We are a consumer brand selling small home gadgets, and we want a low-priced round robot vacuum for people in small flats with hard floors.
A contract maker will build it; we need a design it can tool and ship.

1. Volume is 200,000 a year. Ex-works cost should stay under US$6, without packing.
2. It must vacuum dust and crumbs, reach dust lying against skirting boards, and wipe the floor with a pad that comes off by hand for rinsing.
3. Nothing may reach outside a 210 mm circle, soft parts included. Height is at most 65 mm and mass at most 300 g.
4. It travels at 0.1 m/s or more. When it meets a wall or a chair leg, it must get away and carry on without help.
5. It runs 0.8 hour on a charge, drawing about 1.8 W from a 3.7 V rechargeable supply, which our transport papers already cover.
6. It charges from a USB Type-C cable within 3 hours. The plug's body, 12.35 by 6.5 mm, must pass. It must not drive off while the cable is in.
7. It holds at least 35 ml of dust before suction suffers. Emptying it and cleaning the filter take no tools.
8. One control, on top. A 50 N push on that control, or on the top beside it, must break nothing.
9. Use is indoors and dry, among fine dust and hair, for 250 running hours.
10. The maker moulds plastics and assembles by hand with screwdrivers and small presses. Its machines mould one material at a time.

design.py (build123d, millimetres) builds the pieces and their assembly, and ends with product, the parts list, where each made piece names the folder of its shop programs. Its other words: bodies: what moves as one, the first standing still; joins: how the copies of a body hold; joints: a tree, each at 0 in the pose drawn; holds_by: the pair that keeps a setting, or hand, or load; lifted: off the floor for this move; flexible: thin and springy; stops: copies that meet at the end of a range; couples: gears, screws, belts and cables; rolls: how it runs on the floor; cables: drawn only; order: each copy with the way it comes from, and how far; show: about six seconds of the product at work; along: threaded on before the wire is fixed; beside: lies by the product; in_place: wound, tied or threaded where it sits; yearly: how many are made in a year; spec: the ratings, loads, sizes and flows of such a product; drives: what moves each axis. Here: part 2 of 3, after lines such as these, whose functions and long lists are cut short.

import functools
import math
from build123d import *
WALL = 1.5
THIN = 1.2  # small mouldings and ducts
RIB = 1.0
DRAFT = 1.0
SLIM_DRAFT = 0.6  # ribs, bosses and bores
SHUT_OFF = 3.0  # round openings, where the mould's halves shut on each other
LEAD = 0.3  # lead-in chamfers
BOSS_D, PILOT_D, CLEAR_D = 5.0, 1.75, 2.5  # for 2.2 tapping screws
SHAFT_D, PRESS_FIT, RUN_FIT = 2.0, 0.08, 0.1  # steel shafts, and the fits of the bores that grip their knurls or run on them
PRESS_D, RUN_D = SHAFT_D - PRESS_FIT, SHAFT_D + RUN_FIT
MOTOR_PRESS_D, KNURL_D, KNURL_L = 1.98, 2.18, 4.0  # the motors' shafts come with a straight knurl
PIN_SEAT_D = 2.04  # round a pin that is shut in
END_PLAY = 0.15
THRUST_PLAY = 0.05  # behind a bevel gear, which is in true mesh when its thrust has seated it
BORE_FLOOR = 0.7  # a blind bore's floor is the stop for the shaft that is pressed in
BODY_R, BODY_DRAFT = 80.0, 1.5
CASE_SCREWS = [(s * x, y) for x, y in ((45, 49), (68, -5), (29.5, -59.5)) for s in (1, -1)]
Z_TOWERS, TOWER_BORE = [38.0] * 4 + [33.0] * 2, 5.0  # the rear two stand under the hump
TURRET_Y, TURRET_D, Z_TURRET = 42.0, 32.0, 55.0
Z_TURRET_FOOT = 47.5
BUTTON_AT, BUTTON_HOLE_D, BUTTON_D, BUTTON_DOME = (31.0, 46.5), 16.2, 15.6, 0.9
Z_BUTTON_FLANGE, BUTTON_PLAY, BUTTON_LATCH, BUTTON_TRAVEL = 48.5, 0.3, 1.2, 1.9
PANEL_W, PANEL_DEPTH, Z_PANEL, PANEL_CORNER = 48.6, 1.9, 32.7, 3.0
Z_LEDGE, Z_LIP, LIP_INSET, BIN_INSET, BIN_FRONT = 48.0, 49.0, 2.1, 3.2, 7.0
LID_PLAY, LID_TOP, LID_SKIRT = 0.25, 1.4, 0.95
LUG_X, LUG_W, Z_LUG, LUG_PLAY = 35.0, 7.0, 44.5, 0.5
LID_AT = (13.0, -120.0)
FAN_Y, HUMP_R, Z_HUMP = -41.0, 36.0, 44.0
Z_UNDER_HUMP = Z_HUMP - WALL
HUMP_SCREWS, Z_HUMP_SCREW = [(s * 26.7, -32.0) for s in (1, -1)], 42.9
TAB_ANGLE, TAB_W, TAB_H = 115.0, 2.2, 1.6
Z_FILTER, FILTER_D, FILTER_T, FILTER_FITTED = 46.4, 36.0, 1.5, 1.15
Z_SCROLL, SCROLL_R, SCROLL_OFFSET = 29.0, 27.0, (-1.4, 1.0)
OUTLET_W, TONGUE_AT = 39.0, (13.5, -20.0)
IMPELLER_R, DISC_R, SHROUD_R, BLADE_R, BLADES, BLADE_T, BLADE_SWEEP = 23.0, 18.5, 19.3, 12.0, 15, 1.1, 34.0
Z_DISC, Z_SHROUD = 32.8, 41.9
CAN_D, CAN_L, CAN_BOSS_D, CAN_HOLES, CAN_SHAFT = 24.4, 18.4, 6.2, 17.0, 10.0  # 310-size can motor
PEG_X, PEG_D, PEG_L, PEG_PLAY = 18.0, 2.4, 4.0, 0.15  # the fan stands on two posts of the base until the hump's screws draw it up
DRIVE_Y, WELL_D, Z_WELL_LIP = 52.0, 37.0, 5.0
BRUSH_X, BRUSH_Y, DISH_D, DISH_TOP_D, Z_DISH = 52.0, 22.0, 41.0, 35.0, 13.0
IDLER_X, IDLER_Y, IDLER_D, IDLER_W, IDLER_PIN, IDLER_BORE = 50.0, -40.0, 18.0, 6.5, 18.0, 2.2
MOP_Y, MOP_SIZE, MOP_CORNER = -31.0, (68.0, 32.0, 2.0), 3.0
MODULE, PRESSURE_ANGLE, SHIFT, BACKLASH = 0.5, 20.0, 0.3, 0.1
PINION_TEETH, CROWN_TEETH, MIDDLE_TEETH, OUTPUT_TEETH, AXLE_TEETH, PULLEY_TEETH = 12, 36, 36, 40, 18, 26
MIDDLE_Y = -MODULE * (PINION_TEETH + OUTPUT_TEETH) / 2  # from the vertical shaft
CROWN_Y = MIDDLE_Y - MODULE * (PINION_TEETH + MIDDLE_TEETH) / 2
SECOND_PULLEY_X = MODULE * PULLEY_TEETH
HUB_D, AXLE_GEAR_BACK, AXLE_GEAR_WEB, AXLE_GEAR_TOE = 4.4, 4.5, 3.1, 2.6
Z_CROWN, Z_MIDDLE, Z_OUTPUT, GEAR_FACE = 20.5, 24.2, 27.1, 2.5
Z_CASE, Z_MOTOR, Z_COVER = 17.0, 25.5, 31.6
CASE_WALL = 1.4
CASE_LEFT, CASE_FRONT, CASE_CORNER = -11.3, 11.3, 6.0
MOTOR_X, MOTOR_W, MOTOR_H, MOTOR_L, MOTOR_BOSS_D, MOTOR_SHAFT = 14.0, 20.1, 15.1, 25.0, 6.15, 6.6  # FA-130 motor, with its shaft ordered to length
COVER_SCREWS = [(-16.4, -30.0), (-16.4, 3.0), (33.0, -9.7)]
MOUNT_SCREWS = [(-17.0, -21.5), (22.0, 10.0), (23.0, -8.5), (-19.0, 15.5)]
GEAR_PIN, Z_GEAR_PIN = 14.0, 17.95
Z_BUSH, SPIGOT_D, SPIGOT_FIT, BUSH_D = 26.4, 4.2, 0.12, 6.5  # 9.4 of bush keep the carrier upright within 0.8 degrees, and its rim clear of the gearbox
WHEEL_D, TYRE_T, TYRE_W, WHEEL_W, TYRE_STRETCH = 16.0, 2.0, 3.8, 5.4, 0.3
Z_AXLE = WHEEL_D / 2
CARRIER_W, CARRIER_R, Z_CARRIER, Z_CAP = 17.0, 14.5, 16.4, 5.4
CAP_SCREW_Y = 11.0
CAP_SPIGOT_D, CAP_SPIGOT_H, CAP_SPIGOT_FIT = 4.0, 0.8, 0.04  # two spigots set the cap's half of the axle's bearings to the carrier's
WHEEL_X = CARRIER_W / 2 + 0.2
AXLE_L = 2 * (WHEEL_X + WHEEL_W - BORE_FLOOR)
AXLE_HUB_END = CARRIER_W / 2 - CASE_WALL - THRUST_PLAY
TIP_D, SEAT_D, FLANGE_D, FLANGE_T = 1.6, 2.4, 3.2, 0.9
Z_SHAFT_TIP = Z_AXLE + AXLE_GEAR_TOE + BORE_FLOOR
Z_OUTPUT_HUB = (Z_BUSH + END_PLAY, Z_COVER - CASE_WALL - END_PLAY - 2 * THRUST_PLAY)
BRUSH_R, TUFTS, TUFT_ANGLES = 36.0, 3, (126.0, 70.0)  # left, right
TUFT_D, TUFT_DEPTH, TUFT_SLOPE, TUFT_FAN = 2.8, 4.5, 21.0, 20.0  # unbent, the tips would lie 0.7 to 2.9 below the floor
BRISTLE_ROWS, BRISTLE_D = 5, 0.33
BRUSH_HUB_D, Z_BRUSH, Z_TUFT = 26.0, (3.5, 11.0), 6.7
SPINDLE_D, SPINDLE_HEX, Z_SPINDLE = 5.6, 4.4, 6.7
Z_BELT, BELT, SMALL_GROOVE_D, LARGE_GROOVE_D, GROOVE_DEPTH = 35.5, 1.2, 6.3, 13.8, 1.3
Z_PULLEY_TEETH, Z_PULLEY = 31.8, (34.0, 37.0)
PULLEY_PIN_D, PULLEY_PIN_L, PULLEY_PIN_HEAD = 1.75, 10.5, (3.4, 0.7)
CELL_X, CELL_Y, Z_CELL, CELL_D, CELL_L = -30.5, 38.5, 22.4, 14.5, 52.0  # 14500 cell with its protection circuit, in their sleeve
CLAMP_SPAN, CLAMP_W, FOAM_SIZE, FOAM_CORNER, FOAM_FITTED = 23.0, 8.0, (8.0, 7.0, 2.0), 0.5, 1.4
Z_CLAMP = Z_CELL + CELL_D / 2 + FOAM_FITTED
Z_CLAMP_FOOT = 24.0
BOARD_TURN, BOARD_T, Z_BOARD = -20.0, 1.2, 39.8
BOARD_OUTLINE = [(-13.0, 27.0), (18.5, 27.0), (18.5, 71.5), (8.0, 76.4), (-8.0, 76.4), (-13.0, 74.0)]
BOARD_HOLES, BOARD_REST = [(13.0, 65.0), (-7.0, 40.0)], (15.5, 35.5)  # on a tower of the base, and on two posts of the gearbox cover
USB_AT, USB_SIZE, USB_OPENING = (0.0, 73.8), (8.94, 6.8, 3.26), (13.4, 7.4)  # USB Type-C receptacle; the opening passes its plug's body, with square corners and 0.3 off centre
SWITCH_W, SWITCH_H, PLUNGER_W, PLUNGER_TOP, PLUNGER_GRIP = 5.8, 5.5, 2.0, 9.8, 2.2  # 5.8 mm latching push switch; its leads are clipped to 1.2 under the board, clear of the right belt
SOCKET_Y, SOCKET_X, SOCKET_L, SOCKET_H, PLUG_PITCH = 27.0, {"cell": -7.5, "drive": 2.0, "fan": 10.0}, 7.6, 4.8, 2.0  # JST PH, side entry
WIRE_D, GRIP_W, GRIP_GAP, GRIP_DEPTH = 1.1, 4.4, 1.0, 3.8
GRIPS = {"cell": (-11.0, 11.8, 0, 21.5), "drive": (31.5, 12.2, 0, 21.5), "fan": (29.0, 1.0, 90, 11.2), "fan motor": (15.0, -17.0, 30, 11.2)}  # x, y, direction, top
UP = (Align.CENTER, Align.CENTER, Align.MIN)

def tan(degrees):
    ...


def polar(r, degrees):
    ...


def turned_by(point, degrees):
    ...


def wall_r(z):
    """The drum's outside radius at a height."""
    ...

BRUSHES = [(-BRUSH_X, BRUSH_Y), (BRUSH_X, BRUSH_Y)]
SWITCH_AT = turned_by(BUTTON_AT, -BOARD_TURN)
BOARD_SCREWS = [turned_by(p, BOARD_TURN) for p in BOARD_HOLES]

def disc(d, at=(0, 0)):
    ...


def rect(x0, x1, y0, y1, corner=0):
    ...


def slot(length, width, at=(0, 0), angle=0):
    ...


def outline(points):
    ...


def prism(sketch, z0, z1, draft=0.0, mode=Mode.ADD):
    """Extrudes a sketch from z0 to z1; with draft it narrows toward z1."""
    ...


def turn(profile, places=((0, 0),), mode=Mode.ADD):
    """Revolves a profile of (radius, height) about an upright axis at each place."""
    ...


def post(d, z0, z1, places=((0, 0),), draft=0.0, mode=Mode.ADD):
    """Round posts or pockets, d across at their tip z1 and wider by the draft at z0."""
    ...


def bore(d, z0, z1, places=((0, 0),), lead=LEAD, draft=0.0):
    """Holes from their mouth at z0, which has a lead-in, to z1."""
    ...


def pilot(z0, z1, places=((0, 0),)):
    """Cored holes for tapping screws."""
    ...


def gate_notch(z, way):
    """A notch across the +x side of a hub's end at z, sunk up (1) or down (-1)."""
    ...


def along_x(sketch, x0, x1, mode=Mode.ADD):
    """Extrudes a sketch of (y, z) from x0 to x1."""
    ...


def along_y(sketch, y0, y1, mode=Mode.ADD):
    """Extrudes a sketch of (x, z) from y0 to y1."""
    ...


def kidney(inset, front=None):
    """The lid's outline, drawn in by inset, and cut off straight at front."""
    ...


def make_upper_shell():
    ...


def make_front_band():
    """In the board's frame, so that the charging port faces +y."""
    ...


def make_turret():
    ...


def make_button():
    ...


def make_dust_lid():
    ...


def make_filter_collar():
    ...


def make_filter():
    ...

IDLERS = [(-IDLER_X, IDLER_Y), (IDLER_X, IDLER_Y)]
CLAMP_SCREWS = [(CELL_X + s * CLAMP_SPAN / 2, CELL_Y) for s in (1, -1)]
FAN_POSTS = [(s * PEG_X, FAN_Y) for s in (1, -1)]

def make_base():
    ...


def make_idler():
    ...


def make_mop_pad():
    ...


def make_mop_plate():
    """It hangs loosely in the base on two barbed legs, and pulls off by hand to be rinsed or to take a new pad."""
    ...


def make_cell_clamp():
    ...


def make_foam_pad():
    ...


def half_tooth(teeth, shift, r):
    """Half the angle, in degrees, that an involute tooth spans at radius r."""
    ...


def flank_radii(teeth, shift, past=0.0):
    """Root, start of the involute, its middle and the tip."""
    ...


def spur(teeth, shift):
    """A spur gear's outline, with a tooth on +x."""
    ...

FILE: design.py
def bevel_gaps(teeth, mate, shift):
    """The tooth gaps of a bevel gear whose apex is the origin and whose back lies toward -z; one gap is on +x."""
    cone = math.atan2(teeth, mate)
    virtual = teeth / math.cos(cone)
    radii = flank_radii(virtual, shift, past=0.12)
    point = lambda side, i: polar(radii[i], side * (180 / virtual - half_tooth(virtual, shift, radii[i])))
    with BuildSketch() as gap:
        with BuildLine():
            Polyline(point(-1, 1), point(-1, 0), point(1, 0), point(1, 1))
            ThreePointArc(*[point(1, i) for i in (1, 2, 3)])
            Line(point(1, 3), point(-1, 3))
            ThreePointArc(*[point(-1, i) for i in (3, 2, 1)])
        make_face()
    back = Plane(origin=(0, 0, -MODULE * math.hypot(teeth, mate) / 2 / math.cos(cone)), x_dir=(math.cos(cone), 0, math.sin(cone)), z_dir=(-math.sin(cone), 0, math.cos(cone)))
    section = (back * gap.sketch).face()
    cutter = loft([scale(section, f, about=(0, 0, 0), mode=Mode.PRIVATE) for f in (0.5, 1.35)], ruled=True, mode=Mode.PRIVATE)
    return [cutter.rotate(Axis.Z, k * 360 / teeth) for k in range(teeth)]


def tip_slope(teeth, mate, shift):
    """Radius over depth along a bevel gear's tips."""
    return math.tan(math.atan2(teeth, mate) + math.atan2(0.95 + shift, math.hypot(teeth, mate) / 2))


def pinion_back(mate):
    return MODULE * mate / 2 - 0.2


def bevel_pinion(mate, toe, length, hole):
    """A pinion with a flat back, and behind it a hub with a blind bore; toe and length are depths below the apex."""
    back, slope = pinion_back(mate), tip_slope(PINION_TEETH, mate, SHIFT)
    with BuildPart() as p:
        turn([(0, -toe), (toe * slope, -toe), ((back - 0.3) * slope, 0.3 - back), ((back - 0.3) * slope, -back), (0, -back)])
        add(bevel_gaps(PINION_TEETH, mate, SHIFT), mode=Mode.SUBTRACT)
        post(HUB_D, -back, -length)
        bore(hole, -length, -toe - BORE_FLOOR, lead=0.2)
    return p.part


def bevel_wheel(teeth, inner_r, web, back):
    """The toothed rim of a crown gear on its web; web and back are depths below the apex."""
    r, slope = MODULE * teeth / 2, tip_slope(teeth, PINION_TEETH, -SHIFT)
    with BuildPart() as p:
        turn([(0, -web), (inner_r - 0.1, -web), (inner_r, -inner_r / slope), (r, -r / slope), (r + 0.03, -back), (0, -back)])
        add(bevel_gaps(teeth, PINION_TEETH, -SHIFT), mode=Mode.SUBTRACT)
    return p.part


def make_motor_pinion():
    return bevel_pinion(CROWN_TEETH, MOTOR_X - MOTOR_SHAFT - BORE_FLOOR, MOTOR_X - 2.0, MOTOR_PRESS_D)


def make_shaft_pinion():
    return bevel_pinion(AXLE_TEETH, AXLE_GEAR_TOE, Z_CARRIER - THIN - THRUST_PLAY - Z_AXLE, TIP_D - PRESS_FIT)


def make_axle_gear():
    with BuildPart() as p:
        add(bevel_wheel(AXLE_TEETH, AXLE_GEAR_TOE, AXLE_GEAR_WEB, AXLE_GEAR_BACK))
        post(HUB_D + 0.4, -AXLE_GEAR_BACK, -AXLE_HUB_END)
        bore(SEAT_D - PRESS_FIT, -AXLE_GEAR_WEB, -AXLE_HUB_END, lead=0.2)
    return p.part


def make_crown_wheel():
    web = Z_CROWN + THIN
    with BuildPart() as p:
        add(bevel_wheel(CROWN_TEETH, 6.7, Z_MOTOR - web, Z_MOTOR - Z_CROWN).moved(Pos(0, 0, Z_MOTOR)))
        prism(spur(PINION_TEETH, SHIFT), web, Z_OUTPUT)
        bore(RUN_D, Z_CROWN, Z_OUTPUT, lead=0.2)
    return p.part


def make_middle_gear():
    top = Z_COVER - CASE_WALL - 2 * END_PLAY
    with BuildPart() as p:
        prism(spur(MIDDLE_TEETH, -SHIFT), Z_MIDDLE, Z_MIDDLE + GEAR_FACE)
        prism(spur(PINION_TEETH, SHIFT), Z_MIDDLE + GEAR_FACE, top)
        bore(RUN_D, Z_MIDDLE, top)
    return p.part


def make_output_gear():
    foot, top = Z_OUTPUT_HUB
    with BuildPart() as p:
        prism(spur(OUTPUT_TEETH, -SHIFT), Z_OUTPUT, Z_OUTPUT + GEAR_FACE)
        post(HUB_D + 1, Z_OUTPUT, foot, draft=SLIM_DRAFT)
        post(HUB_D + 1, Z_OUTPUT + GEAR_FACE, top)
        bore(SEAT_D - PRESS_FIT, top, foot, lead=0.2)
        gate_notch(foot, 1)
    return p.part


def groove_rim(d):
    """The profile of a pulley's two flanges and its groove, from the bottom up."""
    r, half = d / 2, BELT / 2 + 0.05
    side = [(r + GROOVE_DEPTH, Z_PULLEY[1] - Z_BELT), (r + GROOVE_DEPTH, half + 0.15), (r, half)]
    return [(x, Z_BELT - z) for x, z in side] + [(x, Z_BELT + z) for x, z in side[::-1]]


def make_gear_pulley():
    with BuildPart() as p:
        prism(spur(PULLEY_TEETH, 0), Z_PULLEY_TEETH, Z_PULLEY[0])
        turn([(0, Z_PULLEY[0]), *groove_rim(SMALL_GROOVE_D), (0, Z_PULLEY[1])])
        bore(PRESS_D, Z_PULLEY_TEETH, Z_PULLEY[1])
    return p.part


def make_brush_pulley():
    shoulder, web = Z_BRUSH[1], Z_PULLEY[0] + THIN
    top_r = SPINDLE_D / 2 + (Z_PULLEY[0] - Z_DISH) * tan(SLIM_DRAFT)
    with BuildPart() as p:
        turn([(0, shoulder), (SPINDLE_D / 2 - LEAD, shoulder), (SPINDLE_D / 2 - 0.02, shoulder + LEAD), (top_r, Z_PULLEY[0]), *groove_rim(LARGE_GROOVE_D), (0, Z_PULLEY[1])])
        with BuildSketch(Plane.XY.offset(web)):  # four pockets between spokes
            Circle(LARGE_GROOVE_D / 2 - THIN)
            Circle(top_r, mode=Mode.SUBTRACT)
            for a in (0, 90):
                Rectangle(LARGE_GROOVE_D, RIB, rotation=a, mode=Mode.SUBTRACT)
        extrude(amount=Z_PULLEY[1] - web, mode=Mode.SUBTRACT)
        with BuildSketch() as drive:
            RegularPolygon(SPINDLE_HEX / 2, 6, major_radius=False)
        prism(drive.sketch, shoulder, Z_SPINDLE, SLIM_DRAFT)
        post(2.9, Z_PULLEY[1], Z_DISH + 1, draft=SLIM_DRAFT, mode=Mode.SUBTRACT)
        pilot(Z_SPINDLE, Z_DISH + 1)
    return p.part


def steel_pin(d, length, end=0.2):
    with BuildPart() as p:
        Cylinder(d / 2, length, align=UP)
        chamfer(p.edges().filter_by(GeomType.CIRCLE), end)
    return p.part


def vertical_shaft_profile():
    """From below: the pinion's tip, the carrier's journal, the output gear's seat, a collar that runs in the cover, and the pulley's seat."""
    tip, r, seat, collar = TIP_D / 2, SHAFT_D / 2, SEAT_D / 2, FLANGE_D / 2
    roof, (foot, hub), top = Z_CARRIER - THIN, Z_OUTPUT_HUB, Z_PULLEY[1]
    return [(0, Z_SHAFT_TIP), (tip - 0.2, Z_SHAFT_TIP), (tip, Z_SHAFT_TIP + 0.2), (tip, roof), (r, roof + 0.4), (r, foot), (seat, foot + 0.4), (seat, hub),
            (collar, hub), (collar, Z_PULLEY_TEETH), (r, Z_PULLEY_TEETH), (r, top - 0.2), (r - 0.2, top), (0, top)]


def make_vertical_shaft():
    with BuildPart() as p:
        turn(vertical_shaft_profile())
    return p.part


def axle_profile():
    """From the left: a wheel's seat and journal, the gear's seat, its collar, and the other journal and seat."""
    r, seat, collar, end = SHAFT_D / 2, SEAT_D / 2, FLANGE_D / 2, AXLE_L / 2
    return [(0, -end), (r - 0.2, -end), (r, 0.2 - end), (r, 0.2 - AXLE_HUB_END), (seat, 0.6 - AXLE_HUB_END), (seat, -AXLE_GEAR_WEB),
            (collar, -AXLE_GEAR_WEB), (collar, FLANGE_T - AXLE_GEAR_WEB), (r, FLANGE_T - AXLE_GEAR_WEB), (r, end - 0.2), (r - 0.2, end), (0, end)]


def make_axle():
    with BuildPart() as p:
        turn(axle_profile())
    return p.part


def pulley_pin_profile():
    r, (head_d, head_h) = PULLEY_PIN_D / 2, PULLEY_PIN_HEAD
    return [(0, -PULLEY_PIN_L), (r - 0.2, -PULLEY_PIN_L), (r, 0.2 - PULLEY_PIN_L), (r, 0), (head_d / 2, 0), (head_d / 2, head_h - 0.2), (head_d / 2 - 0.2, head_h), (0, head_h)]


def make_pulley_pin():
    with BuildPart() as p:
        turn(pulley_pin_profile())
    return p.part


# Gearbox

def gearbox_plan(grow):
    """The room for gears and motor, seen from above."""
    right, rear = MOTOR_X - CASE_WALL + grow, CROWN_Y - MOTOR_W / 2 - 0.25 - grow
    end, side = MOTOR_X + MOTOR_L + 0.25 + grow, CROWN_Y + MOTOR_W / 2 + 0.25 + grow
    with BuildSketch() as s:
        add(outline([(CASE_LEFT - grow, rear), (end, rear), (end, side), (right, side), (right, CASE_FRONT + grow), (CASE_LEFT - grow, CASE_FRONT + grow)]))
        fillet([v for v in s.vertices() if v.X < 0 or v.Y > 0], CASE_CORNER + grow)
    return s.sketch


def motor_wall(z0):
    """The wall that the motor's face bears on, from floor or roof to the joint."""
    prism(rect(MOTOR_X - CASE_WALL - 0.1, MOTOR_X + 0.05, CROWN_Y - MOTOR_W / 2 - 1, CROWN_Y + MOTOR_W / 2 + 1), z0, Z_MOTOR, SLIM_DRAFT)


def tag_opening():
    side = [(8.4, -5.2), (8.6, 0), (8.4, 5.2)]
    return outline([(CROWN_Y + s * y, Z_MOTOR + s * z) for s in (1, -1) for y, z in side])


def motor_notches():
    """Seat for the motor's boss, and the opening for its end cap and tags."""
    along_x(disc(MOTOR_BOSS_D + 0.1, (CROWN_Y, Z_MOTOR)), MOTOR_X - 3, MOTOR_X + 1, Mode.SUBTRACT)
    along_x(tag_opening(), MOTOR_X + MOTOR_L - 1, MOTOR_X + MOTOR_L + 3, Mode.SUBTRACT)


def ear(at, width):
    """A tab from a screw to the gearbox's nearest wall, or at the front to the disc over the well."""
    x, y = at
    to = (x / 2, y / 2) if y > 5 else (CASE_LEFT, y) if x < 0 else (x, CROWN_Y + MOTOR_W / 2)
    with BuildSketch() as s:
        add(slot(math.dist(at, to) + width, width, ((x + to[0]) / 2, (y + to[1]) / 2), math.degrees(math.atan2(to[1] - y, to[0] - x))))
    return s.sketch


def gearbox_floor():
    with BuildSketch() as s:
        add([gearbox_plan(CASE_WALL + 0.1), disc(WELL_D + 2 * THIN)])
        add([ear(at, BOSS_D + 1.4) for at in COVER_SCREWS + MOUNT_SCREWS])
    return s.sketch


GEAR_PINS = [(0, CROWN_Y), (0, MIDDLE_Y)]
BOARD_POST = (BOARD_SCREWS[1][0], BOARD_SCREWS[1][1] - DRIVE_Y)


@functools.cache
def make_gearbox_case():
    floor, bed = Z_CASE + CASE_WALL, Z_MOTOR - MOTOR_H / 2
    with BuildPart() as p:
        prism(gearbox_floor(), Z_CASE, floor)
        prism(gearbox_plan(CASE_WALL), floor, Z_MOTOR, SLIM_DRAFT)
        post(BOSS_D, floor, Z_MOTOR, COVER_SCREWS, SLIM_DRAFT)
        for at in COVER_SCREWS:
            prism(ear(at, RIB + 0.1), floor, Z_MOTOR - 1, SLIM_DRAFT)
        prism(gearbox_plan(0), Z_MOTOR, floor, SLIM_DRAFT, Mode.SUBTRACT)
        prism(rect(MOTOR_X, MOTOR_X + MOTOR_L + 0.12, CROWN_Y - 8, CROWN_Y + 8), bed, floor, mode=Mode.SUBTRACT)
        motor_wall(bed)
        motor_notches()
        # spigot in the well, bush for the carrier, and the gears' pedestals
        r = WELL_D / 2 - 0.3
        turn([(r - THIN, Z_CASE), (r, Z_CASE), (r, Z_CASE - 0.8), (r - LEAD, Z_CASE - THIN), (r - THIN, Z_CASE - THIN)])
        post(BUSH_D, floor, Z_BUSH, draft=SLIM_DRAFT)
        bore(SPIGOT_D + SPIGOT_FIT + 2 * (Z_BUSH - Z_CASE - LEAD) * tan(SLIM_DRAFT), Z_CASE, Z_BUSH, draft=SLIM_DRAFT)
        post(HUB_D, floor, Z_CROWN - THRUST_PLAY, GEAR_PINS[:1], DRAFT)
        post(2 * RIB, floor, Z_CROWN - THRUST_PLAY, [(MODULE * CROWN_TEETH / 2 - 1.5, CROWN_Y)], DRAFT)  # it backs the crown wheel under the mesh
        post(HUB_D, floor, Z_MIDDLE - END_PLAY, GEAR_PINS[1:], DRAFT)
        bore(PIN_SEAT_D, Z_CROWN - THRUST_PLAY, Z_GEAR_PIN, GEAR_PINS[:1], 0.2)
        bore(PIN_SEAT_D, Z_MIDDLE - END_PLAY, Z_GEAR_PIN, GEAR_PINS[1:], 0.2)
        pilot(Z_MOTOR, floor, COVER_SCREWS)
        post(CLEAR_D, Z_CASE, floor, MOUNT_SCREWS, mode=Mode.SUBTRACT)
    return p.part


def cover_room():
    """The inside of the gearbox cover, higher over the motor."""
    with BuildPart() as p:
        prism(gearbox_plan(0), Z_MOTOR, Z_COVER - CASE_WALL, SLIM_DRAFT)
        along_x(motor_section(0.1), MOTOR_X - 0.05, MOTOR_X + MOTOR_L + 0.2)
    return p.part


def motor_section(grow=0.0):
    with BuildSketch() as s:
        add(disc(MOTOR_W + 2 * grow, (CROWN_Y, Z_MOTOR)))
        add(rect(CROWN_Y - MOTOR_W, CROWN_Y + MOTOR_W, Z_MOTOR - MOTOR_H / 2 - grow, Z_MOTOR + MOTOR_H / 2 + grow), mode=Mode.INTERSECT)
    return s.sketch


@functools.cache
def make_gearbox_cover():
    roof, pulley = Z_COVER - CASE_WALL, [(SECOND_PULLEY_X, 0)]
    rest_x, rest_y = turned_by(BOARD_REST, BOARD_TURN)
    with BuildPart() as hump:
        along_x(motor_section(THIN), MOTOR_X - THIN, MOTOR_X + MOTOR_L + THIN)
        prism(rect(0, 2 * MOTOR_L, -2 * MOTOR_L, 0), 0, roof, mode=Mode.SUBTRACT)
    with BuildPart() as p:
        prism(gearbox_plan(CASE_WALL - 0.07), Z_MOTOR, Z_COVER, SLIM_DRAFT)
        add(hump.part)
        post(BOSS_D, Z_COVER, Z_BOARD - BOARD_T, [BOARD_POST], SLIM_DRAFT)
        post(2 * THIN, Z_MOTOR + MOTOR_H / 2, Z_BOARD - BOARD_T, [(rest_x, rest_y - DRIVE_Y)], DRAFT)
        for at in COVER_SCREWS:
            prism(ear(at, BOSS_D + 0.6), Z_MOTOR, Z_MOTOR + WALL, SLIM_DRAFT)
        post(HUB_D - 0.2, Z_MOTOR, Z_COVER, pulley, SLIM_DRAFT)  # the pulley pin's boss stands in the wall, with draft each way
        add(cover_room(), mode=Mode.SUBTRACT)
        with BuildPart():
            post(HUB_D - 0.2, roof, Z_MOTOR, pulley, SLIM_DRAFT)
            add(cover_room(), mode=Mode.INTERSECT)
        motor_wall(roof)
        motor_notches()
        post(HUB_D, roof, Z_OUTPUT + 2 * END_PLAY, GEAR_PINS[:1], DRAFT)
        post(HUB_D, Z_COVER, Z_GEAR_PIN + GEAR_PIN + RIB + 0.1, GEAR_PINS, DRAFT)
        bore(PIN_SEAT_D, Z_OUTPUT + 2 * END_PLAY, Z_GEAR_PIN + GEAR_PIN + 0.1, GEAR_PINS[:1])
        bore(PIN_SEAT_D, roof, Z_GEAR_PIN + GEAR_PIN + 0.1, GEAR_PINS[1:])
        bore(FLANGE_D + RUN_FIT, roof, Z_COVER)
        bore(PULLEY_PIN_D - 0.02, Z_COVER, Z_PULLEY[1] + END_PLAY - PULLEY_PIN_L, pulley, 0.2)  # blind: the pin bottoms with its head clear of the pulley
        pilot(Z_BOARD - BOARD_T, Z_COVER, [BOARD_POST])
        post(CLEAR_D, Z_MOTOR, Z_MOTOR + WALL, COVER_SCREWS, mode=Mode.SUBTRACT)
    return p.part


# Swivel carrier

CAP_SCREWS = [(0, CAP_SCREW_Y), (0, -CAP_SCREW_Y)]


def carrier_plan(inset=0.0):
    with BuildSketch() as s:
        Circle(CARRIER_R - inset)
        Rectangle(CARRIER_W - 2 * inset, 2 * CARRIER_R, mode=Mode.INTERSECT)
    return s.sketch


def axle_seat():
    along_x(disc(RUN_D, (0, Z_AXLE)), -CARRIER_W, CARRIER_W, Mode.SUBTRACT)


def make_carrier():
    roof = Z_CARRIER - THIN
    with BuildPart() as p:
        prism(carrier_plan(), Z_AXLE, Z_CARRIER, SLIM_DRAFT)
        prism(carrier_plan(CASE_WALL), Z_AXLE, roof, SLIM_DRAFT, Mode.SUBTRACT)
        post(BOSS_D + 0.8, roof, Z_AXLE, CAP_SCREWS, SLIM_DRAFT)
        post(CAP_SPIGOT_D, Z_AXLE, Z_AXLE - CAP_SPIGOT_H, CAP_SCREWS)
        post(SPIGOT_D + 4, Z_CARRIER, Z_CASE - THRUST_PLAY)  # thrust collar
        post(SPIGOT_D, Z_CARRIER, Z_BUSH, draft=SLIM_DRAFT)
        chamfer(p.edges().sort_by(Axis.Z)[-1], LEAD)
        post(RUN_D, Z_BUSH, roof, draft=SLIM_DRAFT, mode=Mode.SUBTRACT)  # the shaft bears at the narrow end, next to its pinion
        pilot(Z_AXLE - CAP_SPIGOT_H, roof, CAP_SCREWS)
        axle_seat()
    return p.part


def cap_blister(grow):
    """Room for the axle gear."""
    with BuildPart() as p:
        r = MODULE * AXLE_TEETH / 2 + 0.6 + grow
        along_x(disc(2 * r, (0, Z_AXLE)), -CARRIER_W, CARRIER_W)
        prism(rect(CASE_WALL - CARRIER_W / 2 - grow, grow - 0.8, -r - 1, r + 1), Z_AXLE, 0, DRAFT, Mode.INTERSECT)
    return p.part


def make_carrier_cap():
    floor = Z_CAP + THIN
    with BuildPart() as p:
        prism(carrier_plan(), Z_AXLE, Z_CAP, DRAFT)
        add(cap_blister(THIN))
        prism(carrier_plan(CASE_WALL), Z_AXLE, floor, DRAFT, Mode.SUBTRACT)
        post(BOSS_D + 0.8, floor, Z_AXLE, CAP_SCREWS)
        add(cap_blister(0), mode=Mode.SUBTRACT)
        post(CLEAR_D, Z_CAP, Z_AXLE, CAP_SCREWS, mode=Mode.SUBTRACT)
        bore(CAP_SPIGOT_D + CAP_SPIGOT_FIT, Z_AXLE, Z_AXLE - CAP_SPIGOT_H - END_PLAY, CAP_SCREWS)
        axle_seat()
    return p.part


def make_drive_wheel():
    """The tyre is stretched into the groove between two flanges."""
    r, flange = WHEEL_D / 2 - TYRE_T + TYRE_STRETCH / 2, (WHEEL_W - TYRE_W) / 2
    with BuildPart() as p:
        turn([(0, 0), (r + 0.6, 0), (r + 0.6, flange - 0.05), (r, flange), (r, WHEEL_W - flange), (r + 0.5, WHEEL_W - flange + 0.05),
              (r + 0.5, WHEEL_W - LEAD), (r + 0.2, WHEEL_W), (r - THIN, WHEEL_W), (r - THIN - 0.1, WALL), (HUB_D / 2 + 0.1, WALL), (HUB_D / 2, WHEEL_W), (0, WHEEL_W)])
        bore(PRESS_D, 0, WHEEL_W - BORE_FLOOR)
    return p.part


def make_tyre():
    r = WHEEL_D / 2
    with BuildPart() as p:
        with BuildSketch(Plane.XZ) as section:
            add(rect(r - TYRE_T, r, 0, TYRE_W))
            fillet(section.vertices().group_by(Axis.X)[-1], 1.3)
        revolve(axis=Axis.Z)
    return p.part


# Brushes

def tuft_place(k):
    """From the mouth of a tuft's hole, z runs out along the bristles and x lies level."""
    return Rot(0, 0, k * 360 / TUFTS) * Pos(BRUSH_HUB_D / 2, 0, Z_TUFT) * Rot(0, 90 + TUFT_SLOPE, 0) * Rot(0, 0, 90)


def brush_hub_blank():
    """The hub as moulded, before its tuft holes are drilled."""
    r, (bottom, top) = BRUSH_HUB_D / 2, Z_BRUSH
    floor, neck = bottom + WALL, Z_DISH - 2 * END_PLAY
    with BuildPart() as p:
        post(BRUSH_HUB_D - 0.2, top, bottom, draft=DRAFT)
        fillet(p.edges().sort_by(Axis.Z)[0], 1)
        post(BRUSH_HUB_D - 2 * WALL - 0.2, top, floor, draft=DRAFT, mode=Mode.SUBTRACT)
        for k in range(TUFTS):
            prism(rect(r - TUFT_DEPTH - 1.8, r - 0.9, -2.15, 2.15).rotate(Axis.Z, k * 360 / TUFTS), floor, top - 0.6, SLIM_DRAFT)
        post(SPINDLE_D + 2 * THIN, floor, neck, draft=SLIM_DRAFT)
        with BuildSketch() as socket:
            RegularPolygon(SPINDLE_HEX / 2 + 0.06, 6, major_radius=False)
        prism(socket.sketch, top, Z_SPINDLE, SLIM_DRAFT, Mode.SUBTRACT)
        bore(SPINDLE_D + 0.15, neck, top)
        post(4.7, bottom, Z_SPINDLE - THIN, draft=DRAFT, mode=Mode.SUBTRACT)
        post(CLEAR_D, bottom, Z_SPINDLE, mode=Mode.SUBTRACT)
    return p.part


def make_brush_hub():
    with BuildPart() as p:
        add(brush_hub_blank())
        with Locations(*[tuft_place(k) * Pos(0, 0, -TUFT_DEPTH) for k in range(TUFTS)]):
            Cylinder(TUFT_D / 2, TUFT_DEPTH + 1, align=UP, mode=Mode.SUBTRACT)
    return p.part


def make_tuft():
    """A stapled bundle that fans out, as it stands in use: the floor bends every bristle up at its tip."""
    slope, count = math.radians(TUFT_SLOPE), BRISTLE_ROWS ** 2
    length, spread = (BRUSH_R - BRUSH_HUB_D / 2) / math.cos(slope), 0.31 * TUFT_D
    up = Vector(0, math.cos(slope), -math.sin(slope))
    with BuildPart() as p:
        post(TUFT_D + 0.1, -TUFT_DEPTH, 0.3)
        for k in range(count):
            across, row = 2 * k / (count - 1) - 1, 2 * (2 * k % BRISTLE_ROWS) / (BRISTLE_ROWS - 1) - 1
            root, way = Vector(across * spread, row * spread, 0), Vector(across * tan(TUFT_FAN), 0, 1).normalized()
            free = root + way * length
            tip = free - up * (Z_TUFT + free.dot(up) - BRISTLE_D / 2)
            sweep(Plane(root, z_dir=way) * disc(BRISTLE_D), Edge.make_tangent_arc(root, way, tip))
    return p.part


def make_belt(span):
    """A square belt as it lies on a gear pulley at the origin and a brush pulley on +x."""
    with BuildPart() as p:
        for grow, mode in ((BELT, Mode.ADD), (0, Mode.SUBTRACT)):
            small, large = SMALL_GROOVE_D / 2 + grow, LARGE_GROOVE_D / 2 + grow
            leave = math.degrees(math.acos((small - large) / span))
            a, b = polar(small, leave), polar(large, leave)
            with BuildSketch(Plane.XY.offset(Z_BELT - BELT / 2)):
                with BuildLine():
                    ThreePointArc(a, (-small, 0), (a[0], -a[1]))
                    Line((a[0], -a[1]), (span + b[0], -b[1]))
                    ThreePointArc((span + b[0], -b[1]), (span + large, 0), (span + b[0], b[1]))
                    Line((span + b[0], b[1]), a)
                make_face()
            extrude(amount=BELT, mode=mode)
    return p.part


# Fan, measured from its axis

FAN_BOSSES = [(x, y - FAN_Y) for x, y in HUMP_SCREWS]
CAN_SCREWS = [(s * CAN_HOLES / 2, 0) for s in (1, -1)]


def scroll(grow, z0, z1):
    """The volute and its duct to the grille, opening upward."""
    left, mouth = SCROLL_OFFSET[0] - SCROLL_R - grow, -BODY_R - FAN_Y
    half, tongue = OUTLET_W / 2 + grow, (TONGUE_AT[0] + grow, TONGUE_AT[1])
    with BuildPart() as p:
        prism(disc(2 * (SCROLL_R + grow), SCROLL_OFFSET), z1, z0, DRAFT)
        prism(outline([(left + 0.9, SCROLL_OFFSET[1] - 6.3), (-half + 1, mouth), (half + 3, mouth), tongue, (0, 0)]), z1, z0, DRAFT)
    return p.part


def duct_end():
    """The duct stops just short of the grille."""
    with BuildPart() as p:
        post(2 * (wall_r(Z_UNDER_HUMP) - PANEL_DEPTH - WALL - 1.25), Z_UNDER_HUMP, Z_SCROLL, [(0, -FAN_Y)], SHUT_OFF)
    return p.part


def fan_room():
    with BuildPart() as p:
        add(scroll(0, Z_SCROLL + WALL, Z_UNDER_HUMP))
        post(HUB_D - 0.4, Z_SCROLL + WALL, Z_UNDER_HUMP, FAN_BOSSES, SLIM_DRAFT, Mode.SUBTRACT)
    return p.part

@functools.cache
def make_fan_housing():
    floor, seat = Z_SCROLL + WALL, Z_HUMP_SCREW - THIN
    with BuildPart() as p:
        add(scroll(THIN, Z_SCROLL, Z_UNDER_HUMP))
        add(duct_end(), mode=Mode.INTERSECT)
        post(HUB_D - 0.3, Z_UNDER_HUMP, Z_SCROLL, FAN_BOSSES, SLIM_DRAFT)
        post(PEG_D, Z_SCROLL, Z_SCROLL - PEG_L, [(x, y - FAN_Y) for x, y in FAN_POSTS], SLIM_DRAFT)
        chamfer(p.edges().group_by(Axis.Z)[0], LEAD)
        add(fan_room(), mode=Mode.SUBTRACT)
        post(BOSS_D + 0.9, Z_UNDER_HUMP, seat, FAN_BOSSES, mode=Mode.SUBTRACT)  # the pads under the hump locate it
        bore(1.35, seat, floor, FAN_BOSSES, 0.2)
        bore(CAN_BOSS_D + 0.2, Z_SCROLL, floor)
        post(2.4, Z_SCROLL, floor, CAN_SCREWS, mode=Mode.SUBTRACT)
    return p.part


def impeller_parting():
    """Inside this cone the blades stand on the disc; outside it they hang from the shroud."""
    with BuildPart() as p:
        turn([(0, Z_DISC), (DISC_R, Z_DISC), (DISC_R, Z_DISC + RIB), (SHROUD_R, Z_SHROUD - RIB), (SHROUD_R + 0.1, Z_SHROUD + 1), (0, Z_SHROUD + 1)])
    return p.part


@functools.cache
def make_impeller():
    with BuildSketch() as blade:  # it leans back against the turn
        path = Edge.make_three_point_arc(polar(BLADE_R, 0), polar((BLADE_R + IMPELLER_R) / 2 + 0.2, -BLADE_SWEEP / 2 + 2), polar(IMPELLER_R - 0.7, -BLADE_SWEEP))
        SlotArc(path, BLADE_T)
    with BuildPart() as inner:
        prism(blade.sketch, Z_DISC + RIB, Z_SHROUD - RIB, DRAFT)
        add(impeller_parting(), mode=Mode.INTERSECT)
    with BuildPart() as outer:
        prism(blade.sketch, Z_SHROUD - RIB, Z_DISC + RIB, DRAFT)
        add(impeller_parting(), mode=Mode.SUBTRACT)
    with BuildPart() as p:
        turn([(0, Z_DISC), (DISC_R, Z_DISC), (DISC_R, Z_DISC + RIB), (HUB_D + 1, Z_DISC + RIB), (HUB_D / 2 + 0.2, Z_DISC + 2.2), (HUB_D / 2, Z_SHROUD - 1.5), (RIB, Z_SHROUD), (0, Z_SHROUD)])
        turn([(SHROUD_R, Z_SHROUD - RIB), (IMPELLER_R, Z_SHROUD - RIB), (IMPELLER_R - 0.05, Z_SHROUD), (SHROUD_R + 0.05, Z_SHROUD)])
        with PolarLocations(0, BLADES):
            add([inner.part, outer.part])
        bore(MOTOR_PRESS_D, Z_DISC, Z_SCROLL + CAN_SHAFT)
    return p.part


# Board

def make_board():
    with BuildPart() as p:
        prism(outline(BOARD_OUTLINE), 0, BOARD_T)
        post(CLEAR_D, 0, BOARD_T, BOARD_HOLES, mode=Mode.SUBTRACT)
    return p.part


# Bought pieces

def make_drive_motor():
    """130-size can; the shaft leaves along +z and the flats face y."""
    with BuildPart() as p:
        with BuildSketch(Plane.XY.offset(-MOTOR_L)):
            Circle(MOTOR_W / 2)
            Rectangle(MOTOR_W, MOTOR_H, mode=Mode.INTERSECT)
        extrude(amount=MOTOR_L)
        post(MOTOR_BOSS_D, 0, 1.7)
        post(10, -MOTOR_L, -MOTOR_L - 2.3)
        for s in (1, -1):
            prism(rect(s * 6.8, s * 7.2, -1, 1), -MOTOR_L, -MOTOR_L - 3)
        post(SHAFT_D + 0.04, 1.7, -MOTOR_L, mode=Mode.SUBTRACT)
    return p.part


def make_rotor(inside, outside, knurl_from):
    with BuildPart() as p:
        add(steel_pin(SHAFT_D, inside + outside).moved(Pos(0, 0, -inside)))
        prism(outline([polar((KNURL_D if k % 2 else PRESS_D) / 2, k * 18) for k in range(20)]), knurl_from, knurl_from + KNURL_L)
    return p.part


def make_fan_motor():
    with BuildPart() as p:
        post(CAN_D, 0, -CAN_L)
        chamfer(p.edges().filter_by(GeomType.CIRCLE), 0.5)
        post(CAN_BOSS_D, -CAN_L - 1, 1.5)
        for s in (1, -1):
            prism(rect(s * 3, s * 5, 10, CAN_D / 2 + 2), 0.7 - CAN_L, 1.1 - CAN_L)
        post(2, 0, -3.5, CAN_SCREWS, mode=Mode.SUBTRACT)
        post(SHAFT_D + 0.04, 1.5, -CAN_L, mode=Mode.SUBTRACT)
    return p.part


def make_cell():
    return steel_pin(CELL_D, CELL_L, 0.5)


def make_switch():
    half = SWITCH_W / 2
    with BuildPart() as p:
        prism(rect(-half, half, -half, half), 0, SWITCH_H)
        prism(rect(-1.65, 1.65, -1.65, 1.65), 1, SWITCH_H - 0.6, mode=Mode.SUBTRACT)
        prism(rect(-1.05, 1.05, -1.05, 1.05), 1, SWITCH_H, mode=Mode.SUBTRACT)
    return p.part


def make_switch_plunger():
    half = PLUNGER_W / 2
    with BuildPart() as p:
        prism(rect(-1.6, 1.6, -1.6, 1.6), 1 + BUTTON_TRAVEL, SWITCH_H - 0.6)
        prism(rect(-half, half, -half, half), SWITCH_H - 0.6, PLUNGER_TOP)
    return p.part


def make_usb_socket():
    w, length, h = USB_SIZE
    with BuildPart() as p:
        along_y(rect(-w / 2, w / 2, 0, h, 1.3), -length / 2, length / 2)
        along_y(slot(8.34, 2.56, (0, h / 2)), length / 2 - 6.2, length / 2, Mode.SUBTRACT)
        along_y(rect(-3.35, 3.35, h / 2 - 0.35, h / 2 + 0.35), -length / 2, length / 2 - 1.7)
    return p.part


def plug_section(ways, grow=0.0):
    """The keyed section of a JST PH plug."""
    half = ((ways - 1) * PLUG_PITCH + 2.9) / 2 + grow
    return Sketch() + [rect(-half, half, 0.6 - grow, 4.0 + grow), rect(-0.8 - grow, 0.8 + grow, 3, SOCKET_H)]


def make_socket(ways):
    half = ((ways - 1) * PLUG_PITCH + 3.9) / 2
    with BuildPart() as p:
        prism(rect(-half, half, 0, SOCKET_L), 0, SOCKET_H)
        along_y(plug_section(ways, -0.02), 0, 4.8, Mode.SUBTRACT)
    return p.part


def make_plug(ways):
    with BuildPart() as p:
        along_y(plug_section(ways), -2, 4.8)
    return p.part


def make_screw(d, length, head_d, head_h, point=True):
    """A pan head with a cross recess."""
    r, tip = d / 2, (0.1 * d, 0.8 * d) if point else (0.38 * d, 0.12 * d)
    with BuildPart() as p:
        turn([(0, -length), (tip[0], -length), (r, tip[1] - length), (r, 0), (head_d / 2, 0), (head_d / 2, 0.58 * head_h), (head_d / 3, head_h), (0, head_h)])
        for a in (0, 90):
            prism(rect(-0.27 * head_d, 0.27 * head_d, -0.06 * head_d, 0.06 * head_d).rotate(Axis.Z, a), 0.4 * head_h, head_h, mode=Mode.SUBTRACT)
    return p.part


# Places

DRIVE, FAN = Pos(0, DRIVE_Y), Pos(0, FAN_Y)
OVER = Rot(180, 0, 0)
ON_BOARD = Rot(0, 0, BOARD_TURN) * Pos(0, 0, Z_BOARD)
AXLE = DRIVE * Pos(0, 0, Z_AXLE)
MOTOR = DRIVE * Pos(0, CROWN_Y, Z_MOTOR)
TO_RIGHT, TO_LEFT = Rot(0, 90, 0), Rot(0, -90, 0)
BELT_STARTS = [(0, DRIVE_Y), (SECOND_PULLEY_X, DRIVE_Y)]
BELT_SPANS = [math.dist(a, b) for a, b in zip(BELT_STARTS, BRUSHES)]
BELT_PLACES = [Pos(*a) * Rot(0, 0, math.degrees(math.atan2(b[1] - a[1], b[0] - a[0]))) for a, b in zip(BELT_STARTS, BRUSHES)]
BRUSH_PLACES = [Pos(*at) * Rot(0, 0, a) for at, a in zip(BRUSHES, TUFT_ANGLES)]
SOCKETS = {name: ON_BOARD * Pos(x, SOCKET_Y) for name, x in SOCKET_X.items()}


def on_the_floor(lid):
    lug_y = max(v.Y for v in lid.vertices() if v.Z < Z_LUG + 0.01)
    tilt = Rot(-math.degrees(math.atan2(Z_LEDGE - Z_LUG, kidney(LID_PLAY).bounding_box().max.Y - lug_y)), 0, 0)
    return Pos(*LID_AT, -(tilt * lid).bounding_box().min.Z) * tilt


if __name__ == "__main__":
    lid, idler, wheel, tyre, hub, tuft = make_dust_lid(), make_idler(), make_drive_wheel(), make_tyre(), make_brush_hub(), make_tuft()
    gear_pulley, brush_pulley, gear_pin, idler_pin = make_gear_pulley(), make_brush_pulley(), steel_pin(SHAFT_D, GEAR_PIN), steel_pin(SHAFT_D, IDLER_PIN)
    screw, long_screw = make_screw(2.2, 6.5, 4.2, 1.83), make_screw(2.2, 9.5, 4.2, 1.83)
    cap_screw = make_screw(2.2, 8, 4.2, 1.83)
    hump_screw, motor_screw = make_screw(1.7, 6, 3.2, 1.41), make_screw(2, 4, 4, 1.6, point=False)
    motor_socket, motor_plug = make_socket(2), make_plug(2)
    motor_place, wheel_places = MOTOR * Pos(MOTOR_X, 0, 0) * TO_LEFT * Rot(0, 0, 90), [AXLE * way * Pos(0, 0, WHEEL_X) for way in (TO_LEFT, TO_RIGHT)]
    assembly = Compound(children=[
        Location() * make_base(),  # Base-1
        Location() * make_upper_shell(),  # Upper shell-1
        Rot(0, 0, BOARD_TURN) * make_front_band(),  # Front band-1
        Pos(0, TURRET_Y) * make_turret(),  # Turret-1
        Pos(*BUTTON_AT) * Rot(0, 0, BOARD_TURN) * make_button(),  # Button-1
        on_the_floor(lid) * lid,  # Dust lid-1
        FAN * Pos(0, 0, Z_FILTER) * make_filter(),  # Filter-1
        FAN * Rot(0, 0, TAB_ANGLE) * make_filter_collar(),  # Filter collar-1
        FAN * make_fan_housing(),  # Fan housing-1
        FAN * make_impeller(),  # Impeller-1
        FAN * Pos(0, 0, Z_SCROLL) * make_fan_motor(),  # Fan motor-1
        FAN * Pos(0, 0, Z_SCROLL) * make_rotor(CAN_L - 0.1, CAN_SHAFT, 4.5),  # Fan rotor-1
        DRIVE * make_gearbox_case(),  # Gearbox case-1
        DRIVE * make_gearbox_cover(),  # Gearbox cover-1
        motor_place * make_drive_motor(),  # Drive motor-1
        motor_place * make_rotor(MOTOR_L - 0.1, MOTOR_SHAFT, 2.3),  # Drive rotor-1
        MOTOR * TO_LEFT * Rot(0, 0, 180 / PINION_TEETH) * make_motor_pinion(),  # Motor pinion-1
        DRIVE * Pos(0, CROWN_Y) * make_crown_wheel(),  # Crown wheel-1
        DRIVE * Pos(0, MIDDLE_Y) * Rot(0, 0, 180 / PINION_TEETH) * make_middle_gear(),  # Middle gear-1
        DRIVE * make_output_gear(),  # Output gear-1
        *[DRIVE * Pos(*at, Z_GEAR_PIN) * gear_pin for at in GEAR_PINS],  # Gear pin
        DRIVE * make_vertical_shaft(),  # Vertical shaft-1
        AXLE * OVER * Rot(0, 0, 180 / PINION_TEETH) * make_shaft_pinion(),  # Shaft pinion-1
        DRIVE * make_carrier(),  # Carrier-1
        DRIVE * make_carrier_cap(),  # Carrier cap-1
        AXLE * TO_RIGHT * make_axle(),  # Axle-1
        AXLE * TO_RIGHT * make_axle_gear(),  # Axle gear-1
        *[place * wheel for place in wheel_places],  # Drive wheel
        *[place * Pos(0, 0, (WHEEL_W - TYRE_W) / 2) * tyre for place in wheel_places],  # Tyre
        DRIVE * gear_pulley,  # Gear pulley-1
        DRIVE * Pos(SECOND_PULLEY_X, 0) * Rot(0, 0, 180 / PULLEY_TEETH) * gear_pulley,  # Gear pulley-2
        DRIVE * Pos(SECOND_PULLEY_X, 0, Z_PULLEY[1] + END_PLAY) * make_pulley_pin(),  # Pulley pin-1
        BELT_PLACES[0] * make_belt(BELT_SPANS[0]),  # Left belt-1
        BELT_PLACES[1] * make_belt(BELT_SPANS[1]),  # Right belt-1
        *[place * brush_pulley for place in BRUSH_PLACES],  # Brush pulley
        *[place * hub for place in BRUSH_PLACES],  # Brush hub
        *[place * tuft_place(k) * tuft for place in BRUSH_PLACES for k in range(TUFTS)],  # Tuft
        *[Pos(*at, IDLER_D / 2) * TO_RIGHT * idler for at in IDLERS],  # Idler
        *[Pos(*at, IDLER_D / 2) * TO_RIGHT * Pos(0, 0, -IDLER_PIN / 2) * idler_pin for at in IDLERS],  # Idler pin
        Pos(0, MOP_Y) * make_mop_plate(),  # Mop plate-1
        Pos(0, MOP_Y) * make_mop_pad(),  # Mop pad-1
        Pos(CELL_X, CELL_Y + CELL_L / 2, Z_CELL) * Rot(90, 0, 0) * make_cell(),  # Cell-1
        Pos(CELL_X, CELL_Y, Z_CLAMP - FOAM_SIZE[2]) * make_foam_pad(),  # Foam pad-1
        Pos(CELL_X, CELL_Y) * make_cell_clamp(),  # Cell clamp-1
        ON_BOARD * Pos(0, 0, -BOARD_T) * make_board(),  # Board-1
        ON_BOARD * Pos(*SWITCH_AT) * make_switch(),  # Switch-1
        ON_BOARD * Pos(*SWITCH_AT) * make_switch_plunger(),  # Switch plunger-1
        ON_BOARD * Pos(*USB_AT) * make_usb_socket(),  # USB socket-1
        SOCKETS["cell"] * make_socket(3),  # Cell socket-1
        SOCKETS["cell"] * make_plug(3),  # Cell plug-1
        *[SOCKETS[name] * motor_socket for name in ("drive", "fan")],  # Motor socket
        *[SOCKETS[name] * motor_plug for name in ("drive", "fan")],  # Motor plug
        *[Pos(*at, top - WALL) * OVER * long_screw for at, top in zip(CASE_SCREWS, Z_TOWERS)],  # Case screw
        *[Pos(*at, Z_HUMP_SCREW) * hump_screw for at in HUMP_SCREWS],  # Hump screw
        *[FAN * Pos(*at, Z_SCROLL + WALL) * motor_screw for at in CAN_SCREWS],  # Motor screw
        *[DRIVE * Pos(*at, Z_MOTOR + WALL) * screw for at in COVER_SCREWS],  # Cover screw
        *[DRIVE * Pos(*at, Z_CASE + CASE_WALL) * screw for at in MOUNT_SCREWS],  # Mount screw
        *[DRIVE * Pos(*at, Z_CAP) * OVER * cap_screw for at in CAP_SCREWS],  # Cap screw
        *[Pos(*at, Z_SPINDLE - THIN) * OVER * screw for at in BRUSHES],  # Brush screw
        *[Pos(*at, Z_CLAMP_FOOT + WALL) * screw for at in CLAMP_SCREWS],  # Clamp screw
        *[Pos(*at, Z_BOARD) * screw for at in BOARD_SCREWS],  # Board screw
        Pos(0, TURRET_Y, Z_TURRET_FOOT - THIN) * OVER * screw,  # Turret screw-1
    ])


def copies(name, count):
    return [f"{name}-{k + 1}" for k in range(count)]


def moulded(folder, material="ABS", finish="#2b2b2e plastic"):
    return {"folder": folder, "material": material, "finish": finish}


def gear(folder):
    return moulded(folder, "acetal (POM)", "white plastic")


def headed(folder):
    return {"folder": folder, "material": "cold-heading steel C10C", "finish": "nickel"}


def hinge(name, on, moves, at, axis):
    return {"name": name, "type": "hinge", "on": on, "moves": moves, "at": list(at), "axis": axis}


def put(names, way, travel=40):
    return {"put": [names] if isinstance(names, str) else names, "from": list(way), "travel": travel}


def on_board(x, y, z):
    return [*turned_by((x, y), BOARD_TURN), Z_BOARD + z]


def wire(colour, socket, pin, ways, route):
    """One core, from its plug on the board along a route of (point, direction)."""
    x = SOCKET_X[socket] + (pin - (ways - 1) / 2) * PLUG_PITCH
    out = [*polar(1, BOARD_TURN - 90), 0]
    return {"d": WIRE_D, "finish": f"{colour} plastic", "through": [["frame", on_board(x, SOCKET_Y - 2, SOCKET_H / 2), out], *[["frame", list(p), list(d)] for p, d in route]]}


def through_grip(name, layer, way=1):
    """Into and out of a grip, where the cores lie one under another."""
    x, y, angle, top = GRIPS[name]
    dx, dy = polar(way, angle)
    z = top - 0.9 - layer * WIRE_D
    return [((x + s * dx * THIN, y + s * dy * THIN, z), (dx, dy, 0)) for s in (-1, 1)]


ABOVE, BELOW, X_AXIS = [0, 0, 1], [0, 0, -1], [1, 0, 0]
LEFTWARD, FORWARD = [-1, 0, 0], [0, 1, 0]
DRIVE_MOTOR = "130-size brushed DC motor 3.7 V 0.8 W, 7000 rpm at 0.4 mN m, knurled shaft"
FAN_MOTOR = "310-size brushed DC motor 3.7 V 1 W, 10000 rpm at 0.6 mN m, knurled shaft"
SWITCH = "latching push switch 5.8 x 5.8, 2 N, 30 V 0.3 A, with its own spring and latch"
MOTOR_RPM, FAN_RPM = 7000, 10000
TAG_X, TAG_Y, CELL_END = MOTOR_X + MOTOR_L + 3, DRIVE_Y + CROWN_Y, CELL_Y - CELL_L / 2
FAN_TAG = (FAN_Y + CAN_D / 2 + 2, Z_SCROLL - CAN_L + 0.9)

# USB rail: 5 V, 0.26 A from the Type-C socket to the TP4056 charger and its lamp, all on the board. While it charges, and once the cell is full, it holds the motors off, wherever the switch stands.
# So does the plug, live or dead: it joins the socket's two ground contacts, of which A12 is the board's ground and B12 leads by 1 k to the gate of the motors' transistor.
# Cell rail: 3.7 V, 0.5 A running and 2 A stalled, by the cell's three-core lead (plus, minus, thermistor) to BT1. The protection is in the cell's sleeve, ahead of
# the lead: it cuts at 2.9 V and at 3 A, and the thermistor returns to the lead's minus, behind it.
# Motor rail: the cell rail, switched in its return by an AO3400A (5 A), whose gate the push switch pulls up by 100 k, and 1 M to ground pulls down when it opens; the switch is the stop for both motors.
# Drive motor: 0.22 A, by its lead from J3. Fan motor: 0.27 A, by its lead from J4. Each has a resettable fuse that holds 0.35 A and trips at 0.75, under its stall current.
# There are no brakes, encoders or other sensors. Board, cell and both motors stand on the base: the leads are plugged and pressed into their grips before the shell goes on.
cables = [
    *[wire(colour, "cell", k, 3, [
        ((-2.5 + 1.7 * k, 17.5 - 0.6 * k, 39.5), (-0.2, -0.7, -0.7)), ((-3.5 + 1.4 * k, 12.2, 28), (-0.1, -0.1, -1)), *through_grip("cell", k, -1),
        ((CELL_X + CELL_D / 2 + 0.1, CELL_END + 1.5, Z_CELL + 1.2 - 1.2 * k), (-1, 0.2, 0.1))])
      for k, colour in enumerate(("red", "black", "white"))],
    wire("red", "drive", 0, 2, [
        ((7.5, 15.5, 39.5), (-0.1, -0.7, -0.7)), ((13, 12.6, 26), (0.6, 0, -0.8)), *through_grip("drive", 1),
        ((43.5, 14.5, 20), (0.6, 0.8, 0.05)), ((45, 26, 22), (0, 1, 0.2)), ((TAG_X - 0.5, TAG_Y + 6.3, Z_MOTOR), (-0.5, 0.8, 0.2))]),
    wire("black", "drive", 1, 2, [
        ((9.5, 15, 39.5), (-0.1, -0.7, -0.7)), ((14.5, 12.6, 26.5), (0.6, 0, -0.8)), *through_grip("drive", 0),
        ((40.2, 13.2, 22.5), (0.8, 0.5, 0.4)), ((TAG_X - 0.5, TAG_Y - 7.7, Z_MOTOR), (0, 1, 0.3))]),
    *[wire(colour, "fan", k, 2, [
        ((15.5 + 2 * k, 13.2, 39), (0, -0.6, -0.8)), ((16 + 1.6 * k, 10.2, 26), (0.05, 0, -1)), ((18 + 1.3 * k, 11.5, 14 + 0.6 * k), (0.5, 0.1, -0.85)), ((25, 11, 9.3 + 1.15 * k), (1, -0.5, -0.05)),
        *through_grip("fan", 1 - k, -1), *through_grip("fan motor", 1 - k, -1), ((8 * k - 4, *FAN_TAG), (-0.3, -1, 0.1))])
      for k, colour in enumerate(("red", "black"))],
]

product = {
    "name": "Miniature round robot vacuum",
    "yearly": 200000,
    "pieces": {
        "Base": moulded("base"),
        "Upper shell": moulded("upper_shell"),
        "Front band": moulded("front_band"),
        "Turret": moulded("turret"),
        "Button": moulded("button"),
        "Dust lid": moulded("dust_lid"),
        "Filter collar": moulded("filter_collar") | {"flexible": True},
        "Filter": {"folder": "filter", "material": "felt", "finish": "light grey felt"},
        "Mop plate": moulded("mop_plate") | {"flexible": True},
        "Mop pad": {"folder": "mop_pad", "material": "felt", "finish": "white felt"},
        "Foam pad": {"folder": "foam_pad", "material": "foam", "finish": "black foam"},
        "Fan housing": moulded("fan_housing"),
        "Impeller": moulded("impeller", "PP"),
        "Gearbox case": moulded("gearbox_case"),
        "Gearbox cover": moulded("gearbox_cover"),
        "Motor pinion": gear("motor_pinion"),
        "Crown wheel": gear("crown_wheel"),
        "Middle gear": gear("middle_gear"),
        "Output gear": gear("output_gear"),
        "Shaft pinion": gear("shaft_pinion"),
        "Axle gear": gear("axle_gear"),
        "Gear pulley": gear("gear_pulley"),
        "Brush pulley": gear("brush_pulley"),
        "Vertical shaft": headed("vertical_shaft"),
        "Axle": headed("axle"),
        "Pulley pin": headed("pulley_pin"),
        "Carrier": moulded("carrier", "acetal (POM)"),
        "Carrier cap": moulded("carrier_cap", "acetal (POM)"),
        "Drive wheel": moulded("drive_wheel", "PP", "white plastic"),
        "Tyre": moulded("tyre", "TPE", "#dcd8e6 rubber"),
        "Idler": moulded("idler", "PP"),
        "Brush hub": moulded("brush_hub", "PP"),
        "Cell clamp": moulded("cell_clamp"),
        "Board": {"folder": "board", "material": "FR4", "finish": "green"},
        "Tuft": {"bought": "tuft of 0.15 nylon bristles, 2.8 x 29", "material": "PA6", "finish": "#3a3a40 plastic", "grams": 0.1, "flexible": True},
        "Left belt": {"bought": "square rubber belt 1.2 x 1.2, 140 long", "material": "rubber", "finish": "black rubber", "grams": 0.3},
        "Right belt": {"bought": "square rubber belt 1.2 x 1.2, 120 long", "material": "rubber", "finish": "black rubber", "grams": 0.25},
        "Drive motor": {"bought": DRIVE_MOTOR, "material": "steel", "finish": "zinc steel", "grams": 16},
        "Drive rotor": {"bought": DRIVE_MOTOR, "material": "steel", "finish": "steel", "grams": 0.9},
        "Fan motor": {"bought": FAN_MOTOR, "material": "steel", "finish": "zinc steel", "grams": 25,
                      "threads": [{"male": False, "d": 2, "pitch": 0.4, "from": [x, y, 0], "to": [x, y, -3.5]} for x, y in CAN_SCREWS]},
        "Fan rotor": {"bought": FAN_MOTOR, "material": "steel", "finish": "steel", "grams": 0.7},
        "Cell": {"bought": "lithium-ion cell 14500, 3.7 V 500 mAh, sleeved with its protection circuit (2.9 V, 4.25 V, 3 A), 10 k thermistor and lead", "finish": "#8a5fb0 plastic", "grams": 19},
        "Switch": {"bought": SWITCH, "material": "PA6", "finish": "black plastic", "grams": 0.3},
        "Switch plunger": {"bought": SWITCH, "material": "acetal (POM)", "finish": "blue plastic", "grams": 0.1},
        "USB socket": {"bought": "USB Type-C receptacle GCT USB4125, 5 V 3 A", "finish": "nickel", "grams": 0.6},
        "Cell socket": {"bought": "JST S3B-PH-K socket, 2 A", "material": "PA6", "finish": "white plastic", "grams": 0.3},
        "Cell plug": {"bought": "JST PHR-3 plug, 2 A", "material": "PA6", "finish": "white plastic", "grams": 0.2},
        "Motor socket": {"bought": "JST S2B-PH-K socket, 2 A", "material": "PA6", "finish": "white plastic", "grams": 0.2},
        "Motor plug": {"bought": "JST PHR-2 plug, 2 A", "material": "PA6", "finish": "white plastic", "grams": 0.15},
        "Gear pin": {"bought": "ISO2338 2x14"},
        "Idler pin": {"bought": "ISO2338 2x18"},
        "Hump screw": {"bought": "TAPPING 1.7x6", "finish": "blackened steel"},
        "Motor screw": {"bought": "ISO7045 M2x4"},
        "Case screw": {"bought": "TAPPING 2.2x9.5"},
        "Cap screw": {"bought": "TAPPING 2.2x8"},
        **{f"{name} screw": {"bought": "TAPPING 2.2x6.5"} for name in ("Cover", "Mount", "Brush", "Clamp", "Board", "Turret")},
    },
    "bodies": {
        "frame": ["Base-1"],
        "carrier": ["Carrier-1", "Carrier cap-1", *copies("Cap screw", 2)],
        "wheels": ["Axle-1", "Axle gear-1", *copies("Drive wheel", 2), *copies("Tyre", 2)],
        "shaft": ["Vertical shaft-1", "Shaft pinion-1", "Output gear-1", "Gear pulley-1"],
        "middle gear": ["Middle gear-1"],
        "crown wheel": ["Crown wheel-1"],
        "drive rotor": ["Drive rotor-1", "Motor pinion-1"],
        "second pulley": ["Gear pulley-2"],
        "left brush": ["Brush pulley-1", "Brush hub-1", "Brush screw-1", *copies("Tuft", 6)[:3]],
        "right brush": ["Brush pulley-2", "Brush hub-2", "Brush screw-2", *copies("Tuft", 6)[3:]],
        "left idler": ["Idler-1"],
        "right idler": ["Idler-2"],
        "impeller": ["Fan rotor-1", "Impeller-1"],
        "button": ["Button-1", "Switch plunger-1"],
        "mop": ["Mop plate-1", "Mop pad-1"],
    },
    "joins": [
        *[[name, "Vertical shaft-1", "press"] for name in ("Shaft pinion-1", "Output gear-1", "Gear pulley-1")],
        *[[name, "Axle-1", "press"] for name in ("Axle gear-1", *copies("Drive wheel", 2))],
        *[[f"Tyre-{k}", f"Drive wheel-{k}", "press"] for k in (1, 2)],
        ["Motor pinion-1", "Drive rotor-1", "press"], ["Impeller-1", "Fan rotor-1", "press"],
        ["Pulley pin-1", "Gearbox cover-1", "press"],
        *[[name, f"Brush hub-{k // TUFTS + 1}", "press"] for k, name in enumerate(copies("Tuft", 6))],
        *[[name, "Base-1", "snap"] for name in copies("Idler pin", 2)],
        ["Filter collar-1", "Upper shell-1", "press"],  # a push fit: the thin ring springs over four ribs
        ["Button-1", "Switch plunger-1", "press"],
        *[[name, "Fan motor-1", "glue"] for name in copies("Motor screw", 2)],  # cyanoacrylate thread locker, a grade that is safe on the ABS housing
        ["Mop pad-1", "Mop plate-1", "glue"], ["Foam pad-1", "Cell clamp-1", "glue"],
        *[[name, "Board-1", "solder"] for name in ("Switch-1", "USB socket-1", "Cell socket-1", *copies("Motor socket", 2))],
        ["Cell plug-1", "Cell socket-1", "press"], *[[f"Motor plug-{k}", f"Motor socket-{k}", "press"] for k in (1, 2)],
    ],
